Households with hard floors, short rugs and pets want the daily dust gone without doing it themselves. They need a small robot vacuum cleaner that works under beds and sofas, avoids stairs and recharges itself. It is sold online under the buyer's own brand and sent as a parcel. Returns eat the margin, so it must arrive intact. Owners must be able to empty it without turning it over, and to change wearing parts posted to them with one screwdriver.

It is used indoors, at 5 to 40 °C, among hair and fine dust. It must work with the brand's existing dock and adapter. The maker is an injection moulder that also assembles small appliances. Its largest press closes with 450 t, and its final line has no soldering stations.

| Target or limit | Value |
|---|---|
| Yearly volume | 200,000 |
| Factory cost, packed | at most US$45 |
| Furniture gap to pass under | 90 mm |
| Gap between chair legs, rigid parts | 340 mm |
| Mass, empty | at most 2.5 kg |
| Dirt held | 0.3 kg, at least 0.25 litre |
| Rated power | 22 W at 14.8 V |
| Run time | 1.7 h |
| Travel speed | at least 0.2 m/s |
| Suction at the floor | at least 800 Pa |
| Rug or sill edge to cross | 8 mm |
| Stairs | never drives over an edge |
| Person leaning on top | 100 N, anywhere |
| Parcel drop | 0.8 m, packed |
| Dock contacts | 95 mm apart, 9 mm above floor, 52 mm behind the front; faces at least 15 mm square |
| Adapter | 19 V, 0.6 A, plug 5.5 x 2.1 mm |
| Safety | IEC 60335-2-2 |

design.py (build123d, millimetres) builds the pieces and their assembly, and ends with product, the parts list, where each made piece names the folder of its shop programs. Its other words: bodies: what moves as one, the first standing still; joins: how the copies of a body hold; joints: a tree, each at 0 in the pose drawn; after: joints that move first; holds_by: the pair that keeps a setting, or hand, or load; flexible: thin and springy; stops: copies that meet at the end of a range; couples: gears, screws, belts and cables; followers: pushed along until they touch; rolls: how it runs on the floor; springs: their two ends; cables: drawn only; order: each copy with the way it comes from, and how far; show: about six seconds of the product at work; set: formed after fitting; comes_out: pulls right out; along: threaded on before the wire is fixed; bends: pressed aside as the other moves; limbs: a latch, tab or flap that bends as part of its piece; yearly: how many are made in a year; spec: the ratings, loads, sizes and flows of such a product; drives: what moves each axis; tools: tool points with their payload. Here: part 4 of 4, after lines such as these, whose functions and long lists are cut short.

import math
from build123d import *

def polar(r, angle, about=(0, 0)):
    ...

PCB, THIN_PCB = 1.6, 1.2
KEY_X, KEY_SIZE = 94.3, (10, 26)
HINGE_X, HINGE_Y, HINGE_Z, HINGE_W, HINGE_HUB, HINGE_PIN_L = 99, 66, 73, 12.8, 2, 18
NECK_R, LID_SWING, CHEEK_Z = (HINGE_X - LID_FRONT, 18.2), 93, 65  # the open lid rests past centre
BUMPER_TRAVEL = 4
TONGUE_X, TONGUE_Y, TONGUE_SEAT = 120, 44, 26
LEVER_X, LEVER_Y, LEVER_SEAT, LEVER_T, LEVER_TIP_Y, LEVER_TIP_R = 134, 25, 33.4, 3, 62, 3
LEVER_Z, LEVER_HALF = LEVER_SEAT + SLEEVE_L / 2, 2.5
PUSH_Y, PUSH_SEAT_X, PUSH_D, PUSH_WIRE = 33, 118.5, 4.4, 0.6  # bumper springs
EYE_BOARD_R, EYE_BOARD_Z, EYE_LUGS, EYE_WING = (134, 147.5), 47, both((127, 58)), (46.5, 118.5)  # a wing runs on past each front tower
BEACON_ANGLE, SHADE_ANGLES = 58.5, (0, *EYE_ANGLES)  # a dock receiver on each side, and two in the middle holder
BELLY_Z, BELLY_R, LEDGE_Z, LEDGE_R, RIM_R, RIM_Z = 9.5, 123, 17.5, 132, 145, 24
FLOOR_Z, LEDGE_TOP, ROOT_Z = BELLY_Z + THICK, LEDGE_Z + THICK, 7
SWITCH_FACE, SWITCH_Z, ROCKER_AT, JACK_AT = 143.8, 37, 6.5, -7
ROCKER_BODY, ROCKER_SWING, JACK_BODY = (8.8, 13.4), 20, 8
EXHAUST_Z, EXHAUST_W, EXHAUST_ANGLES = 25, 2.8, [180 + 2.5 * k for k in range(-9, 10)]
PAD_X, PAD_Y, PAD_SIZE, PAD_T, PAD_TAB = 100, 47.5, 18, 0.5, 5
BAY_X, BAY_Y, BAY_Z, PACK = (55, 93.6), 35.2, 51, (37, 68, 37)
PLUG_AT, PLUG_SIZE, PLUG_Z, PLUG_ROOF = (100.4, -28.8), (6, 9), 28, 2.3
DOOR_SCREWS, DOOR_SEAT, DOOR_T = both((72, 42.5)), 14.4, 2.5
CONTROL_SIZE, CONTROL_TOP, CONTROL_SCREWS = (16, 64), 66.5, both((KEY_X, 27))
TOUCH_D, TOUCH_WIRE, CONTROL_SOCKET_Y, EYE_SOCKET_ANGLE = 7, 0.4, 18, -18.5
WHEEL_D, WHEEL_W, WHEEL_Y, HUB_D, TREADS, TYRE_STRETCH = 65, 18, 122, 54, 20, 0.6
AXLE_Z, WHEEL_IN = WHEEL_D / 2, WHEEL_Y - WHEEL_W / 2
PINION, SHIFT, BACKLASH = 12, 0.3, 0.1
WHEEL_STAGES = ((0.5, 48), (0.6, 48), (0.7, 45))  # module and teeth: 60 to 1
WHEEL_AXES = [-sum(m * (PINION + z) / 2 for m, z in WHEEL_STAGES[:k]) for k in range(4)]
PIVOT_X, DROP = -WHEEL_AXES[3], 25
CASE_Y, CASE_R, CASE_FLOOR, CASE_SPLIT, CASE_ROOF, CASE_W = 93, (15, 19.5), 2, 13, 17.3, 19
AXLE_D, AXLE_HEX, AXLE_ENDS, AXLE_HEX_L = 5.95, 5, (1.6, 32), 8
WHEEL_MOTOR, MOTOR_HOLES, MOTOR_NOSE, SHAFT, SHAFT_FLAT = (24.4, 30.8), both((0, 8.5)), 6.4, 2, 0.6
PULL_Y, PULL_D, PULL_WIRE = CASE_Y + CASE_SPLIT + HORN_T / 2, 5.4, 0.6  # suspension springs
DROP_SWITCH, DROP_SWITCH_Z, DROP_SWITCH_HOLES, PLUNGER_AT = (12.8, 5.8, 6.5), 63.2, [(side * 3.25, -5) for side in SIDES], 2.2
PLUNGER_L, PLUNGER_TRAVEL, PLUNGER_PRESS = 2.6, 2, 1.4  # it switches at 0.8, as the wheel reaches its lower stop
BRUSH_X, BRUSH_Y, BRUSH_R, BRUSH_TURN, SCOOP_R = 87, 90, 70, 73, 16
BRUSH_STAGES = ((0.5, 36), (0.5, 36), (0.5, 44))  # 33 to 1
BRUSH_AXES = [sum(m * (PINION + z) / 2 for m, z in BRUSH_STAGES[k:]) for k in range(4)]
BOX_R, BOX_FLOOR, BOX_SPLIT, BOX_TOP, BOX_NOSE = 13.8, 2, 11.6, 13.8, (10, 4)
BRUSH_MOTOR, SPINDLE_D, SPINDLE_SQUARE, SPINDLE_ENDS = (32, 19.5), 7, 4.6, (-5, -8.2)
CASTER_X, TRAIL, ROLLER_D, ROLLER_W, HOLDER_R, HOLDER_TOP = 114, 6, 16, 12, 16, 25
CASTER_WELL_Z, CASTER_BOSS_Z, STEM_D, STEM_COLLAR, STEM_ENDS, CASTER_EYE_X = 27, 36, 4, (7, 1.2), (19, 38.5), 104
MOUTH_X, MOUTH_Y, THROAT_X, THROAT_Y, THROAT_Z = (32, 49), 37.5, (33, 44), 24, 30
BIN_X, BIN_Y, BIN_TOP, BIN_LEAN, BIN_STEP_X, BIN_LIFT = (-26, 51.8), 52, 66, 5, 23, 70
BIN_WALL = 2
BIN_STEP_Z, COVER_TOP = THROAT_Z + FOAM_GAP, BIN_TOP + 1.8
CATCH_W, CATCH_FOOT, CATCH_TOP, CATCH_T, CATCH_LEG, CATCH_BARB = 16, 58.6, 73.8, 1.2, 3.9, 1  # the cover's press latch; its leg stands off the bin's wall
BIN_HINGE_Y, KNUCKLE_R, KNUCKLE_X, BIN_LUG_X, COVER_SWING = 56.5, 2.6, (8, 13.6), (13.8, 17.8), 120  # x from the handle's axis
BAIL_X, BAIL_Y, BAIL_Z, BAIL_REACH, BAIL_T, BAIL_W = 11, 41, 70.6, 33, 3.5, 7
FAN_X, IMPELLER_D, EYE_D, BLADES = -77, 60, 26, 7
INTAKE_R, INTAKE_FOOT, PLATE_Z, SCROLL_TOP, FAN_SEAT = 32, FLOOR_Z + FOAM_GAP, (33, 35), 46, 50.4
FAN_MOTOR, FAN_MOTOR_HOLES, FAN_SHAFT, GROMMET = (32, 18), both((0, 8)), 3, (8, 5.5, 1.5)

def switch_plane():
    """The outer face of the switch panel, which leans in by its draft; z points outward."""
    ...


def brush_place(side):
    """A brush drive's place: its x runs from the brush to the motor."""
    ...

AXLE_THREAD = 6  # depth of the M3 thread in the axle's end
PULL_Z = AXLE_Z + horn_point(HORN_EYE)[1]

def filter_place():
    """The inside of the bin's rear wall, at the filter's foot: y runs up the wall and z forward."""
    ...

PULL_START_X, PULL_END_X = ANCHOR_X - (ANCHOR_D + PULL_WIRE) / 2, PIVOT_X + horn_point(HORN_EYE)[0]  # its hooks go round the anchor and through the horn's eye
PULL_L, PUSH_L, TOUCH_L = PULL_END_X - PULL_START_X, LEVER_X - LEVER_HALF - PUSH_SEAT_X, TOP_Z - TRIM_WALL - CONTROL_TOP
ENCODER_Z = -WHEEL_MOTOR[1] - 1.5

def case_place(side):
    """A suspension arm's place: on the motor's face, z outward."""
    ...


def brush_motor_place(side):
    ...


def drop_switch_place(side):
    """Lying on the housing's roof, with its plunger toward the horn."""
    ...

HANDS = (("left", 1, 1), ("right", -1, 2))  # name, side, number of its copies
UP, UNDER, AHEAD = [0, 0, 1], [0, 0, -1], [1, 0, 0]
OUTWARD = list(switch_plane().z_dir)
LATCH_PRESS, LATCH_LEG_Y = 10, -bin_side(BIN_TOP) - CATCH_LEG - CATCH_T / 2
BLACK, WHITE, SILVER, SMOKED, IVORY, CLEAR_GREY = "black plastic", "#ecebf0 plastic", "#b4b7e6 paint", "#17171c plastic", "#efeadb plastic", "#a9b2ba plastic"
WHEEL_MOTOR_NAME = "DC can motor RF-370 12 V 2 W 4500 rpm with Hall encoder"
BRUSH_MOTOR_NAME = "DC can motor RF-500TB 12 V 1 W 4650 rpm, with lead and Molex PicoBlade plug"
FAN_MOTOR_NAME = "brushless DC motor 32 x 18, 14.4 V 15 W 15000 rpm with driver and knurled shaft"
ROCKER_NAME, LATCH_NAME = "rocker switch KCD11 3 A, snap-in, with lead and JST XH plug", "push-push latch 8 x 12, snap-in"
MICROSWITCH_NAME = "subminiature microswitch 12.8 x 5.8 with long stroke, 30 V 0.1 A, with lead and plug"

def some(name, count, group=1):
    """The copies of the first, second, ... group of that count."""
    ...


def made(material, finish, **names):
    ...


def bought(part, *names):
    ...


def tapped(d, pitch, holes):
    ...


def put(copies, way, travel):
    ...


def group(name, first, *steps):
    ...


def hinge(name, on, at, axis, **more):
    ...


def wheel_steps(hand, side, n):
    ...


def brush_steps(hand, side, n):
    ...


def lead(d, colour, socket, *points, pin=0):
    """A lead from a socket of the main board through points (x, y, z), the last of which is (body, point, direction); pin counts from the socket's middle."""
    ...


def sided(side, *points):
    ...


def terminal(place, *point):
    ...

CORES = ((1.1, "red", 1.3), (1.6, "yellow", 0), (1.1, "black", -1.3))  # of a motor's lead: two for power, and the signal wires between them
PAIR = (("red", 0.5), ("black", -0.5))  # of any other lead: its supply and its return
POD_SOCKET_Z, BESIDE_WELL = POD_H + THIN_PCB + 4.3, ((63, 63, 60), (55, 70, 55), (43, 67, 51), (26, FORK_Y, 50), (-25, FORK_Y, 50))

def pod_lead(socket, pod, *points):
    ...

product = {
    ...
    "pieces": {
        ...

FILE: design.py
        **made("ABS", BLACK, Chassis={}, Trim_ring={}, Battery_door={}, Left_wheel_housing={}, Right_wheel_housing={}, Gear_case={}, Left_gear_cover={}, Right_gear_cover={},
               Wheel_hub={}, Sensor_holder={}, Suction_mouth={}, Fan_scroll={}, Fan_cover={}, Impeller={}, Impeller_shroud={}),
        **made("ABS", "clear", Bin={}, Bin_cover={}),
        **made("ABS", CLEAR_GREY, Bin_handle={}),
        **made("PP", "white plastic", Filter_screen={}, Filter_mesh={}),
        **made("acetal (POM)", IVORY, Motor_pinion={}, Wheel_second_gear={}, Brush_second_gear={}, Sleeve={}),
        **made("acetal (POM)", BLACK, Left_bumper_arm={}, Right_bumper_arm={}, Caster_holder={}, Brush_case={}, Brush_cover={}),
        **made("PA6", IVORY, Wheel_first_gear={}, Wheel_final_gear={}, Brush_first_gear={}, Brush_spindle={}, Caster_roller={}),
        **made("TPE", "dark grey rubber", Tyre={}, Mouth_lip={}),
        **made("TPU", BLACK, Brush_hub={}),
        **made("rubber EPDM", "black rubber", Inlet_flap={}),
        **made("foam", "black foam", Inlet_gasket={}, Outlet_gasket={}, Intake_gasket={}, Filter_gasket={}, Battery_cushion={}, Pod_baffle={}),
        **made("felt", "grey felt", Felt_washer={}),
        **made("brass C260", "nickel", Charging_pad={"set": True}),
        **made("cold-heading steel C10C", "nickel", Caster_stem={},
               Wheel_axle={"threads": [{"male": False, "d": 3, "pitch": 0.5, "from": [0, 0, AXLE_ENDS[1]], "to": [0, 0, AXLE_ENDS[1] - AXLE_THREAD]}]}),
        **made("stainless steel 304", "stainless steel", Suspension_spring={}, Bumper_spring={}),
        **made("spring steel", "nickel", Touch_spring={}),
        **made("FR4", "green", Main_board={}, Control_board={}, Bumper_board={}, Drop_board={}),
        **bought("TAPPING 2.6x12", "Fan screw", "Sleeve screw", "Shell screw", "Brush drive screw"),
        **bought("TAPPING 2.6x8", "Door screw", "Housing screw"),
        **bought("TAPPING 2.2x8", "Pod screw", "Brush case screw", "Brush screw", "Mouth screw", "Scroll screw"),
        **bought("TAPPING 2.2x6.5", "Lens screw", "Control board screw", "Bumper board screw", "Main board screw", "Gear case screw"),
        **bought("TAPPING 2x10", "Drop switch screw"),
        # The metric screws come with a locking patch on their threads
        **bought("ISO7045 M3x5", "Wheel motor screw"),
        **bought("ISO7045 M3x6", "Axle screw"),
        **bought("ISO7045 M2.5x5", "Brush motor screw", "Fan motor screw"),
        # Each plain pin is shut in at both ends
        **bought("ISO2338 2x12", "Brush gear pin"),
        **bought("ISO2338 2x14", "First gear pin"),
        **bought("ISO2338 2x18", "Second gear pin", "Hinge pin"),
        **bought("ORING 3.2x0.8", "Stem ring"),
        **{name: {"bought": "knurled pin 2 x 10", "material": "stainless steel 304", "finish": "stainless steel"} for name in ("Handle pin", "Cover pin")},
        "Roller pin": {"bought": "knurled pin 2 x 22", "material": "stainless steel 304", "finish": "stainless steel"},
        "Axle bush": {"bought": "sintered bronze bush 6 x 9 x 5", "material": "sintered bronze", "finish": "bronze", "grams": 1.2},
        "Wheel motor": {"bought": WHEEL_MOTOR_NAME, "material": "steel", "finish": "zinc steel", "grams": 59, "threads": tapped(3, 0.5, MOTOR_HOLES)},
        "Wheel motor shaft": {"bought": WHEEL_MOTOR_NAME, "material": "steel", "finish": "steel", "grams": 2.5},
        "Brush motor": {"bought": BRUSH_MOTOR_NAME, "material": "steel", "finish": "zinc steel", "grams": 44.5, "threads": tapped(2.5, 0.45, MOTOR_HOLES)},
        "Brush motor shaft": {"bought": BRUSH_MOTOR_NAME, "material": "steel", "finish": "steel", "grams": 0.6},
        "Fan motor": {"bought": FAN_MOTOR_NAME, "material": "steel", "finish": "zinc steel", "grams": 68, "threads": tapped(2.5, 0.45, FAN_MOTOR_HOLES)},
        "Fan motor shaft": {"bought": FAN_MOTOR_NAME, "material": "steel", "finish": "steel", "grams": 1.5},
        "Fan grommet": {"bought": "rubber grommet 3.4 x 5.5 x 2", "material": "rubber", "finish": "black rubber", "grams": 0.2},
        "Grommet eyelet": {"bought": "flanged brass eyelet 3.4 x 4.6", "material": "brass C260", "finish": "brass"},
        "Bristle tuft": {"bought": "nylon bristle bundle 2.4 x 62", "material": "PA6", "finish": BLACK, "grams": 0.3, "flexible": True},
        "Battery pack": {"bought": "Li-ion battery pack 4S1P 14.8 V 3000 mAh with protection board and thermistor", "material": "PVC", "finish": "#2a62b8 plastic", "grams": 200},
        "Battery connector": {"bought": "keyed plug and snap-in panel socket, 3 ways at 2.5 mm, 3 A", "material": "PA6", "finish": "white plastic", "grams": 1},
        "Pleated filter": {"bought": "pleated HEPA filter 64 x 48.5 x 14", "material": "card", "finish": "white", "grams": 10},
        "Power switch": {"bought": ROCKER_NAME, "material": "PA6", "finish": BLACK, "grams": 2},
        "Switch rocker": {"bought": ROCKER_NAME, "material": "PA6", "finish": BLACK, "grams": 0.4},
        "Charging jack": {"bought": "DC jack 5.5 x 2.1, 24 V 2 A, snap-in, with lead and JST PH plug", "material": "PA6", "finish": BLACK, "grams": 2},
        "Lid latch": {"bought": LATCH_NAME, "material": "acetal (POM)", "finish": BLACK, "grams": 1.5},
        "Latch jaws": {"bought": LATCH_NAME, "material": "acetal (POM)", "finish": BLACK, "grams": 0.3, "flexible": True},
        "Drop switch": {"bought": MICROSWITCH_NAME, "material": "PA6", "finish": BLACK, "grams": 0.7},
        "Switch plunger": {"bought": MICROSWITCH_NAME, "material": "PA6", "finish": "red plastic"},
        "Optical switch": {"bought": "slotted photo interrupter ITR9608", "material": "PC", "finish": BLACK, "grams": 0.8},
    },

    "bodies": {
        "frame": ["Chassis-1"],
        **{name: copies for hand, side, n in HANDS for name, copies in {
            f"{hand} suspension": [f"Gear case-{n}", f"{hand.title()} gear cover-1", f"Wheel motor-{n}", f"Sleeve-{n + 4}", f"Sleeve screw-{n + 4}", f"First gear pin-{n}", f"Second gear pin-{n}",
                                   *some("Axle bush", 2, n), *some("Gear case screw", 3, n), *some("Wheel motor screw", 2, n)],
            f"{hand} wheel": [f"{name}-{n}" for name in ("Wheel hub", "Tyre", "Wheel axle", "Wheel final gear", "Axle screw")],
            f"{hand} wheel second gear": [f"Wheel second gear-{n}"],
            f"{hand} wheel first gear": [f"Wheel first gear-{n}"],
            f"{hand} wheel rotor": [f"Wheel motor shaft-{n}", f"Motor pinion-{n}"],
            f"{hand} brush": [f"Brush spindle-{n}", f"Brush hub-{n}", f"Brush screw-{n}", f"Felt washer-{n}", *some("Bristle tuft", 3, n)],
            f"{hand} brush second gear": [f"Brush second gear-{n}"],
            f"{hand} brush first gear": [f"Brush first gear-{n}"],
            f"{hand} brush rotor": [f"Brush motor shaft-{n}", f"Motor pinion-{n + 2}"],
            f"{hand} drop switch": [f"Switch plunger-{n}"],
            f"{hand} bumper arm": [f"{hand.title()} bumper arm-1"]}.items()},
        "fan": ["Impeller-1", "Impeller shroud-1", "Fan motor shaft-1"],
        "caster": ["Caster holder-1", "Caster stem-1", "Stem ring-1", "Roller pin-1"],
        "caster roller": ["Caster roller-1"],
        "bumper": ["Bumper-1", "Bumper window-1", "Bumper board-1", *some("Bumper board screw", 2), *some("Sensor holder", len(SHADE_ANGLES))],
        "lid": ["Lid-1", *some("Hinge pin", 2)],
        "bin": ["Bin-1", "Pleated filter-1", "Filter screen-1", "Filter mesh-1", "Filter gasket-1", "Inlet flap-1", "Inlet gasket-1", *some("Cover pin", 2)],
        "bin cover": ["Bin cover-1", *some("Handle pin", 2)],
        "bin handle": ["Bin handle-1"],
        "power switch": ["Switch rocker-1"],
    },
    # Each glue is double-sided tape, but hot melt at the sensor holders; the welds are ultrasonic, the pads' tabs are turned over, and the tyres are stretched on
    "joins": [
        ["Trim ring-1", "Top shell-1", "snap"], ["Lid latch-1", "Top shell-1", "snap"], ["Front panel-1", "Top shell-1", "glue"],
        ["Bumper window-1", "Bumper-1", "glue"], ["Touch spring-1", "Control board-1", "solder"], ["Battery cushion-1", "Chassis-1", "glue"],
        ["Power switch-1", "Chassis-1", "snap"], ["Charging jack-1", "Chassis-1", "snap"], ["Battery connector-1", "Chassis-1", "snap"],
        ["Caster stem-1", "Caster holder-1", "press"], ["Roller pin-1", "Caster holder-1", "press"],
        *[[holder, "Bumper board-1", "glue"] for holder in some("Sensor holder", len(SHADE_ANGLES))],
        ["Filter mesh-1", "Filter screen-1", "weld"], ["Filter gasket-1", "Pleated filter-1", "glue"], ["Inlet flap-1", "Bin-1", "glue"], ["Inlet gasket-1", "Bin-1", "glue"],
        ["Outlet gasket-1", "Fan scroll-1", "glue"], ["Intake gasket-1", "Chassis-1", "glue"],
        ["Impeller-1", "Fan motor shaft-1", "press"], ["Impeller shroud-1", "Impeller-1", "weld"],
        *[join for hand, side, n in HANDS for join in (
            [f"Handle pin-{n}", "Bin cover-1", "press"], [f"Cover pin-{n}", "Bin-1", "press"], [f"Charging pad-{n}", "Chassis-1", "stake"], [f"Optical switch-{n}", "Main board-1", "solder"],
            # The fit only keeps a bush from turning: the floor of its seat and the final gear shut it in
            [f"Axle bush-{2 * n - 1}", f"Gear case-{n}", "press"], [f"Axle bush-{2 * n}", f"{hand.title()} gear cover-1", "press"],
            [f"Motor pinion-{n}", f"Wheel motor shaft-{n}", "press"], [f"Motor pinion-{n + 2}", f"Brush motor shaft-{n}", "press"],
            [f"Wheel final gear-{n}", f"Wheel axle-{n}", "press"], [f"Tyre-{n}", f"Wheel hub-{n}", "press"],
            *[[f"Brush hub-{n}", tuft, "overmould"] for tuft in some("Bristle tuft", 3, n)])],
    ],
    "joints": [
        *[joint for hand, side, n in HANDS for joint in (
            hinge(f"{hand} suspension", "frame", (PIVOT_X, side * CASE_Y, AXLE_Z), (0, -1, 0), range=[0, DROP], lifted=True),
            hinge(f"{hand} wheel", f"{hand} suspension", (0, side * WHEEL_Y, AXLE_Z), (0, 1, 0)),
            *[hinge(f"{hand} wheel {name}", f"{hand} suspension", (PIVOT_X + x, side * CASE_Y, AXLE_Z), (0, 1, 0)) for name, x in zip(("rotor", "first gear", "second gear"), WHEEL_AXES)],
            hinge(f"{hand} brush", "frame", (BRUSH_X, side * BRUSH_Y, LEDGE_TOP), (0, 0, -side)),
            *[hinge(f"{hand} brush {name}", "frame", terminal(brush_place(side), x, 0, BOX_FLOOR), (0, 0, -side)) for name, x in zip(("rotor", "first gear", "second gear"), BRUSH_AXES)],
            {"name": f"{hand} drop switch", "type": "slide", "on": "frame", "moves": f"{hand} drop switch", "at": list(terminal(drop_switch_place(side), PLUNGER_AT, 0, 0)),
             "axis": [-1, 0, 0], "range": [0, PLUNGER_TRAVEL]},
            hinge(f"{hand} bumper arm", "frame", (LEVER_X, side * LEVER_Y, LEVER_Z), (0, 0, side), range=[0, 7]))],
        hinge("fan", "frame", (FAN_X, 0, FAN_SEAT), UP),
        hinge("caster", "frame", (CASTER_X, 0, CASTER_WELL_Z), UP),
        hinge("caster roller", "caster", (CASTER_X - TRAIL, 0, ROLLER_D / 2), (0, 1, 0)),
        # A hit on one side also turns the bumper in its slots, by BUMPER_YAW
        {"name": "bumper", "type": "slide", "on": "frame", "moves": "bumper", "at": [TONGUE_X, 0, TONGUE_SEAT], "axis": [-1, 0, 0], "range": [0, BUMPER_TRAVEL]},
        # To latch or unlatch, the lid is pressed 0.4 degrees past shut, and the latch's slider goes in with it
        hinge("lid", "frame", (HINGE_X, 0, HINGE_Z), (0, 1, 0), range=[0, LID_SWING]),
        {"name": "bin", "type": "slide", "on": "frame", "moves": "bin", "at": [BAIL_X, 0, FLOOR_Z], "axis": UP, "range": [0, BIN_LIFT], "after": {"lid": LID_SWING}, "comes_out": True, "holds_by": "hand"},
        hinge("bin cover", "bin", (BAIL_X, BIN_HINGE_Y, BIN_TOP), (-1, 0, 0), range=[0, COVER_SWING], after={"lid": LID_SWING, "bin": BIN_LIFT, "cover latch": LATCH_PRESS},
              holds_by=["Bin cover-1", "Bin-1"]),
        hinge("bin handle", "bin cover", (BAIL_X, 0, BAIL_Z), (0, 1, 0), range=[0, 180], after={"lid": LID_SWING}),
        hinge("power switch", "frame", terminal(switch_plane().location, ROCKER_AT, 0, -1), switch_plane().x_dir, range=[0, ROCKER_SWING], holds_by=["Switch rocker-1", "Power switch-1"]),
    ],
    "stops": [
        *[{"joint": f"{hand} suspension", "at": end, "between": [f"{hand.title()} gear cover-1", f"{hand.title()} wheel housing-1"]} for hand, _, _ in HANDS for end in (0, DROP)],
        *[{"joint": f"{hand} drop switch", "at": end, "between": [f"Switch plunger-{n}", f"Drop switch-{n}"]} for hand, _, n in HANDS for end in (0, PLUNGER_TRAVEL)],
        {"joint": "bumper", "at": 0, "between": ["Bumper-1", "Sleeve-1"]}, {"joint": "bumper", "at": BUMPER_TRAVEL, "between": ["Bumper-1", "Chassis-1"]},
        {"joint": "lid", "at": 0, "between": ["Lid-1", "Latch jaws-1"]}, {"joint": "lid", "at": LID_SWING, "between": ["Lid-1", "Control lens-1"]},
        {"joint": "bin", "at": 0, "between": ["Bin-1", "Chassis-1"]},
        *[{"joint": "bin cover", "at": end, "between": ["Bin cover-1", "Bin-1"]} for end in (0, COVER_SWING)],
        *[{"joint": "bin handle", "at": end, "between": ["Bin handle-1", "Bin cover-1"]} for end in (0, 180)],
        *[{"joint": "power switch", "at": end, "between": ["Switch rocker-1", "Power switch-1"]} for end in (0, ROCKER_SWING)],
    ],
    "couples": [
        {"follows": f"{hand} {drive} {follower}", "drive": f"{hand} {drive} {driver}".strip(), "ratio": -stages[k][1] / PINION, "between": [small, large]}
        for hand, side, n in HANDS
        for drive, stages, last, pinion_number in (("wheel", WHEEL_STAGES, "Wheel final gear", n), ("brush", BRUSH_STAGES, "Brush spindle", n + 2))
        for k, follower, driver, small, large in (
            (2, "second gear", "", f"{drive.title()} second gear-{n}", f"{last}-{n}"),
            (1, "first gear", "second gear", f"{drive.title()} first gear-{n}", f"{drive.title()} second gear-{n}"),
            (0, "rotor", "first gear", f"Motor pinion-{pinion_number}", f"{drive.title()} first gear-{n}"))],
    "followers": [follower for hand, _, n in HANDS for follower in (
        {"joint": f"{hand} bumper arm", "between": [f"{hand.title()} bumper arm-1", "Bumper-1"], "toward": -1},
        {"joint": f"{hand} drop switch", "between": [f"Switch plunger-{n}", f"{hand.title()} gear cover-1"], "toward": -1})],
    "bends": [["Latch jaws-1", "Lid-1"]],
    "limbs": [{"name": "inlet flap", "of": "Inlet flap-1", "box": [[THROAT_X[0] - 4, -THROAT_Y - 4, -1], [THROAT_X[1] + 1, THROAT_Y + 4, 2]],
               "at": [THROAT_X[1] + 1, 0, BIN_STEP_Z + BIN_WALL + 0.25], "axis": [0, 1, 0], "range": [0, 50]},
              {"name": "cover latch", "of": "Bin cover-1", "box": [[BAIL_X - CATCH_W, LATCH_LEG_Y - 3, CATCH_FOOT + CATCH_T], [BAIL_X + CATCH_W, LATCH_LEG_Y + 1.2, CATCH_TOP + 1]],
               "at": [BAIL_X, LATCH_LEG_Y, CATCH_FOOT + CATCH_T], "axis": [-1, 0, 0], "range": [0, LATCH_PRESS]}],
    "springs": [spring for hand, side, n in HANDS for spring in (
        {"copy": f"Suspension spring-{n}", "from": ["frame", [PULL_START_X, side * PULL_Y, PULL_Z]], "to": [f"{hand} suspension", [PULL_END_X, side * PULL_Y, PULL_Z]]},
        {"copy": f"Bumper spring-{n}", "from": ["frame", [PUSH_SEAT_X, side * PUSH_Y, LEVER_Z]], "to": [f"{hand} bumper arm", [PUSH_SEAT_X + PUSH_L, side * PUSH_Y, LEVER_Z]]})],
    "drives": [
        *[{"joint": f"{hand} wheel", "by": [f"Wheel motor-{n}", f"Wheel motor shaft-{n}"], "rated": 0.1, "peak": 0.3, "speed": 450} for hand, _, n in HANDS],
        *[{"joint": f"{hand} brush", "by": [f"Brush motor-{n}", f"Brush motor shaft-{n}"], "rated": 0.03, "peak": 0.12, "speed": 840} for hand, _, n in HANDS],
        {"joint": "fan", "by": ["Fan motor-1", "Fan motor shaft-1"], "rated": 0.008, "peak": 0.015, "speed": 86400}],
    "tools": [{"on": "Bin-1", "at": [BAIL_X, 0, BIN_STEP_Z], "payload_kg": 0.3}],
    "rolls": {"along": AHEAD, "wheels": [["left wheel", "Tyre-1"], ["right wheel", "Tyre-2"], ["caster roller", "Caster roller-1"]]},
    # Supply rails
    #   PACK  14.8 V, 3 Ah, up to 3 A: battery lead to the main board, JST XH plug and fuse of 3 A.
    #   VM    14.8 V: PACK through the rocker switch (power lead, JST XH). The rocker is the only stop control, and it cuts every drive.
    #   DCIN  19 V, 0.6 A: from the jack (jack lead) or the dock's pads (pad leads). A MAX1873T step-down charger feeds PACK with 0.55 A up to 16.8 V, and wakes a flat pack
    #         at a twentieth of that. It runs without the controller, which can only halt it (pack full, too warm or too cold).
    #   3V3   3.3 V, 0.4 A: step-down converter from VM or DCIN, each through a diode, for the controller, encoders and sensors.
    #   GLOW  3.3 V, 0.35 A in pulses: 3V3 through a switch, for every infrared emitter. Each sensor is read lit and dark, which takes daylight out; in standby it is off.
    # Loads and inputs
    #   Wheel motors, 0.15 A: a DRV8870 bridge each, which limits them to 0.5 A (0.35 N m); wheel leads, which also carry the encoders and wheel-drop switches.
    #   Brush motors, 0.1 A and 0.4 A stalled: an AO3400A switch and a shunt each, by which the controller holds them to 0.2 A (0.12 N m) and stops a jammed one; brush leads.
    #         Motors and leads are alike, and the right socket has its poles the other way round, so that the brushes turn in opposite senses.
    #   Fan motor, 0.9 A: its own driver, on VM, with speed and tacho lines to the controller, which holds it at 14,400 rpm; fan lead.
    #   Drop and caster sensors: analog inputs; drop and caster leads. Six obstacle sensors, the wall sensor and four dock receivers: bumper lead.
    #   Touch key and lamps: control lead. Bumper's optical switches: soldered to the main board. There are no brakes.
    #   No plug fits a socket where it would do harm: the brushes have a series of their own, jack and pads share one pin-out, and the control plug has a blank fifth way.
    #   Motors, switches, jack and pads come to the line with their leads and plugs on, so nothing is soldered inside the chassis.
    #   With every motor at its limit the pack gives 2.9 A.
    "cables": [
        *[cable for hand, side, n in HANDS for cable in (
            *[lead(d, colour, f"{hand} wheel", *sided(side, *[(x - 2 * side * pin, y, z) for x, y, z in ((80, 60, 60), (75, 67, 52), (77, 61, 41))]),
                   (f"{hand} suspension", terminal(case_place(side), 16, -2 * side * pin, ENCODER_Z - 2.8), (-1, 0, 0)), pin=pin) for d, colour, pin in CORES],
            *[lead(1, colour, f"{hand} brush", *sided(side, (96, 55.5, 61), (102, 56.5, 60)),
                   ("frame", terminal(brush_motor_place(side), 6 * pin, -9, -BRUSH_MOTOR[1] - 1.6), UNDER), pin=pin) for colour, pin in PAIR],
            *pod_lead(f"{hand} drop", n, *sided(side, (105.5, 54.5, 63), (111, 58, 62), (111, 70, 58), (96, 84, 53), (77, 99, 46), (72.7, 111, 43), (71, 119, 42), (61, 123, 41))),
            lead(1.2, "red" if side > 0 else "black", f"{hand} pad", *sided(side, (126, 39, 56), (121, 37, 47), (111, 35, 39), (111, 36, 24), (108, 42, 17.5), (102.5, 46, 15.5)),
                 ("frame", (PAD_X, side * PAD_Y, BELLY_Z), (-0.4, 0, -1))),
            *[{"d": 1, "finish": "green plastic", "through": [
                ["frame", list(terminal(drop_switch_place(side), -5 * k, 0, -DROP_SWITCH[2] - 3.5)), [-1, 0, 0]], ["frame", [25 + 2 * k, side * 94, 67], [0, -side, 0]],
                ["frame", [31 + 2 * k, side * 81, 59], [1, -side, -0.8]], ["frame", [45 + 2 * k, side * 66, 51], [1, -side, -0.2]],
                [f"{hand} suspension", list(terminal(case_place(side), 2 * k - 1, -side * 11.6, ENCODER_Z - 0.6)), UNDER]]} for k in (0, 1)])],
        *[lead(d, colour, "fan", *BESIDE_WELL, (-50, 54, 52), (-72, 38, 55), ("frame", (FAN_X - 2 * pin, FAN_MOTOR[0] / 2 + 4, FAN_SEAT + 4.5), (0, -1, 0)), pin=pin) for d, colour, pin in CORES],
        *[lead(1.2, colour, socket, *sided(-1, *[(x, y + aside, z) for x, y, z in BESIDE_WELL], (-46, 59 + aside, 48), (-56, 78, 43)), ("frame", terminal(switch_plane().location, *tag), OUTWARD), pin=pin)
          for socket, aside, colour, pin, tag in (("power", -0.7, "red", 0.5, (ROCKER_AT, 2.5, -15)), ("power", -0.7, "orange", -0.5, (ROCKER_AT, -2.5, -15)),
                                                  ("jack", 0.7, "white", 0.5, (JACK_AT, 2.2, -16)), ("jack", 0.7, "black", -0.5, (JACK_AT, -2.2, -16)))],
        *pod_lead("front drop", 0, (127.5, 14, 56), (128, 7, 47), (134, 2, 41.5)),
        *pod_lead("caster", 3, (126, 5, 56), (120, 4, 51), (110, 1, 50)),
        *[cable for colour, pin in PAIR for cable in (
            lead(1.4, colour, "battery", (129, -9, 55), (124, -24, 50), (111, -32, 46), (102, 3 * pin - 31.5, 40), ("frame", (PLUG_AT[0] - 1, PLUG_AT[1] + 3 * pin - 1, PLUG_Z + PLUG_ROOF + 2.2), UNDER), pin=pin),
            {"d": 1.4, "finish": colour + " plastic", "through": [["frame", [PLUG_AT[0], PLUG_AT[1] + 4 * pin, PLUG_Z + PLUG_ROOF - 13], UNDER],
                                                                  ["frame", [sum(BAY_X) / 2 + 15, PLUG_AT[1] + 4 * pin, BELLY_Z + DOOR_T + 2.5], [-1, 0, 0.4]]]},
            lead(1, colour, "control", (127, 26, 63), (127, 20, 67), (115, 18, 68), ("frame", (KEY_X + CONTROL_SIZE[0] / 2, CONTROL_SOCKET_Y + 2 * pin, CONTROL_TOP + 1.5), (-1, 0, 0)), pin=pin),
            lead(1, colour, "bumper", (126, -23, 62), (132, -30, 64), (132, -41, 62), ("bumper", (*polar(EYE_BOARD_R[0] + 3.5, EYE_SOCKET_ANGLE + pin), EYE_BOARD_Z + PCB + 4.3), UNDER), pin=pin))],
    ],
    # Gears and pins are greased before their cases are shut, and the leads are plugged in before the top unit goes on
    "order": [
        *[step for hand in HANDS for step in wheel_steps(*hand) + brush_steps(*hand)],
        group("wheel of the fan", "Impeller-1", put("Impeller shroud-1", UNDER, 5)),
        group("fan top", "Fan cover-1", put(["Fan motor-1", "Fan motor shaft-1"], UP, 16), put(some("Fan motor screw", 2), UNDER, 15), put("@wheel of the fan", UNDER, 12)),
        group("fan unit", "Fan scroll-1", put(some("Fan grommet", 3), UP, 16), put("@fan top", UP, 14), put(some("Scroll screw", 3), UP, 30), put("Outlet gasket-1", AHEAD, 5)),
        # The O-ring is rolled over the stem's end, and squeezes through the chassis's bore
        group("caster unit", "Caster holder-1", put("Caster stem-1", UP, 10), put("Stem ring-1", UP, 6), put("Caster roller-1", UNDER, 14), put("Roller pin-1", (0, 1, 0), 28)),
        group("sensor unit", "Bumper board-1", put(some("Sensor holder", len(SHADE_ANGLES)), UP, 8)),
        group("bumper unit", "Bumper-1", put("Bumper window-1", AHEAD, 135), put("@sensor unit", (-1, 0, 0), 150), put(some("Bumper board screw", 2), UP, 40)),
        *[group(f"{hand} sprung arm", f"{hand.title()} bumper arm-1", put(f"Bumper spring-{n}", (-1, 0, 0), 8)) for hand, _, n in HANDS],
        group("main board unit", "Main board-1", put(some("Optical switch", 2), UNDER, 5)),
        group("control unit", "Control board-1", put("Touch spring-1", UP, 5)),
        group("lid unit", "Lid-1", put("Hinge pin-1", (0, 1, 0), 65), put("Hinge pin-2", (0, -1, 0), 65)),
        group("cover unit", "Bin cover-1", put("Bin handle-1", UP, 10), put("Handle pin-1", (0, 1, 0), 32), put("Handle pin-2", (0, -1, 0), 32)),
        group("filter unit", "Pleated filter-1", put("Filter gasket-1", -filter_place().z_axis.direction, 5)),
        group("screen unit", "Filter screen-1", put("Filter mesh-1", filter_place().z_axis.direction, 8)),
        group("bin unit", "Bin-1", put("Inlet flap-1", UP, 35), put("Inlet gasket-1", UNDER, 22), put("@filter unit", UP, 55), put("@screen unit", UP, 55),
              put("@cover unit", UP, 14), put("Cover pin-1", AHEAD, 40), put("Cover pin-2", (-1, 0, 0), 40)),
        group("top unit", "Top shell-1", put("Trim ring-1", UP, 14), put(["Lid latch-1", "Latch jaws-1"], UP, 22), put("Front panel-1", UP, 10),
              put("@bin unit", UP, 70),
              put("@lid unit", UP, 26), put("Control lens-1", UP, 10), put(some("Lens screw", 4), UNDER, 56),
              put("@control unit", UNDER, 56), put(some("Control board screw", 2), UNDER, 52)),
        {"put": ["Chassis-1"]},
        put(some("Charging pad", 2), UNDER, 6), put(["Power switch-1", "Switch rocker-1"], OUTWARD, 20), put("Charging jack-1", OUTWARD, 20),
        put("Battery connector-1", UP, 42), put("@caster unit", UNDER, 32),
        put(some("Sensor pod", 4), UP, 45), put(some("Pod baffle", 4), UP, 42), put(some("Drop board", 4), UP, 35), put(some("Pod screw", 4), UP, 40),
        put("Mouth lip-1", UP, 60), put("Suction mouth-1", UP, 52), put(some("Mouth screw", 2), UNDER, 14),
        put("Intake gasket-1", UP, 50), put("@fan unit", UP, 50), put(some("Grommet eyelet", 3), UP, 40), put(some("Fan screw", 3), UP, 48),
        *[step for hand, _, n in HANDS for step in (
            put(f"@{hand} module", UP, 72), put(some("Housing screw", 3, n), UP, 52), put(f"@{hand} brush drive", UP, 62), put(some("Brush drive screw", 2, n), UP, 48))],
        put("@left sprung arm", UP, 30), put("@right sprung arm", UP, 30), put(some("Sleeve", 2, 2), UP, 30), put(some("Sleeve screw", 2, 2), UP, 36),
        put("@bumper unit", AHEAD, 150), put(some("Sleeve", 2), UP, 56), put(some("Sleeve screw", 2), UP, 62),
        put("@main board unit", UP, 36), put(some("Main board screw", 4), UP, 30),
        put("@top unit", UP, 60), put(some("Shell screw", 8), UNDER, 70),
        put("Battery cushion-1", UNDER, 55), put("Battery pack-1", UNDER, 52), put("Battery door-1", UNDER, 16), put(some("Door screw", 2), UNDER, 22),
        put(some("Felt washer", 2), UNDER, 18), put("@left side brush", UNDER, 16), put("@right side brush", UNDER, 16), put(some("Brush screw", 2), UNDER, 18),
    ],
    "show": [
        {"move": {"roll": 300, "left brush": 720, "right brush": 720, "fan": 7200, "inlet flap": 45}, "seconds": 2, "steady": True},
        {"move": {"roll": 310, "bumper": BUMPER_TRAVEL, "left brush": 840, "right brush": 840, "fan": 8400}, "seconds": 0.4, "steady": True},
        {"move": {"roll": 200, "bumper": 0, "caster": 180, "left brush": 1200, "right brush": 1200, "fan": 12000, "inlet flap": 0}, "seconds": 1, "steady": True},
        {"move": {"lid": LID_SWING}, "seconds": 0.9},
        {"move": {"bin handle": 90}, "seconds": 0.4},
        {"move": {"bin": BIN_LIFT}, "seconds": 0.9},
        {"move": {"bin handle": 0, "cover latch": LATCH_PRESS}, "seconds": 0.3},
        {"move": {"bin cover": COVER_SWING}, "seconds": 0.6},
    ],
    "spec": {"size": [300, 304, 80], "grams": 2160, "volts": 14.8, "watts": 22, "run_hours": 1.7,
             "flows": [{"of": "air", "in": [sum(MOUTH_X) / 2, 0, FLOOR_Z], "out": [1.5 - RIM_R, 0, EXHAUST_Z + 5], "open": {"inlet flap": 45}}]},
}
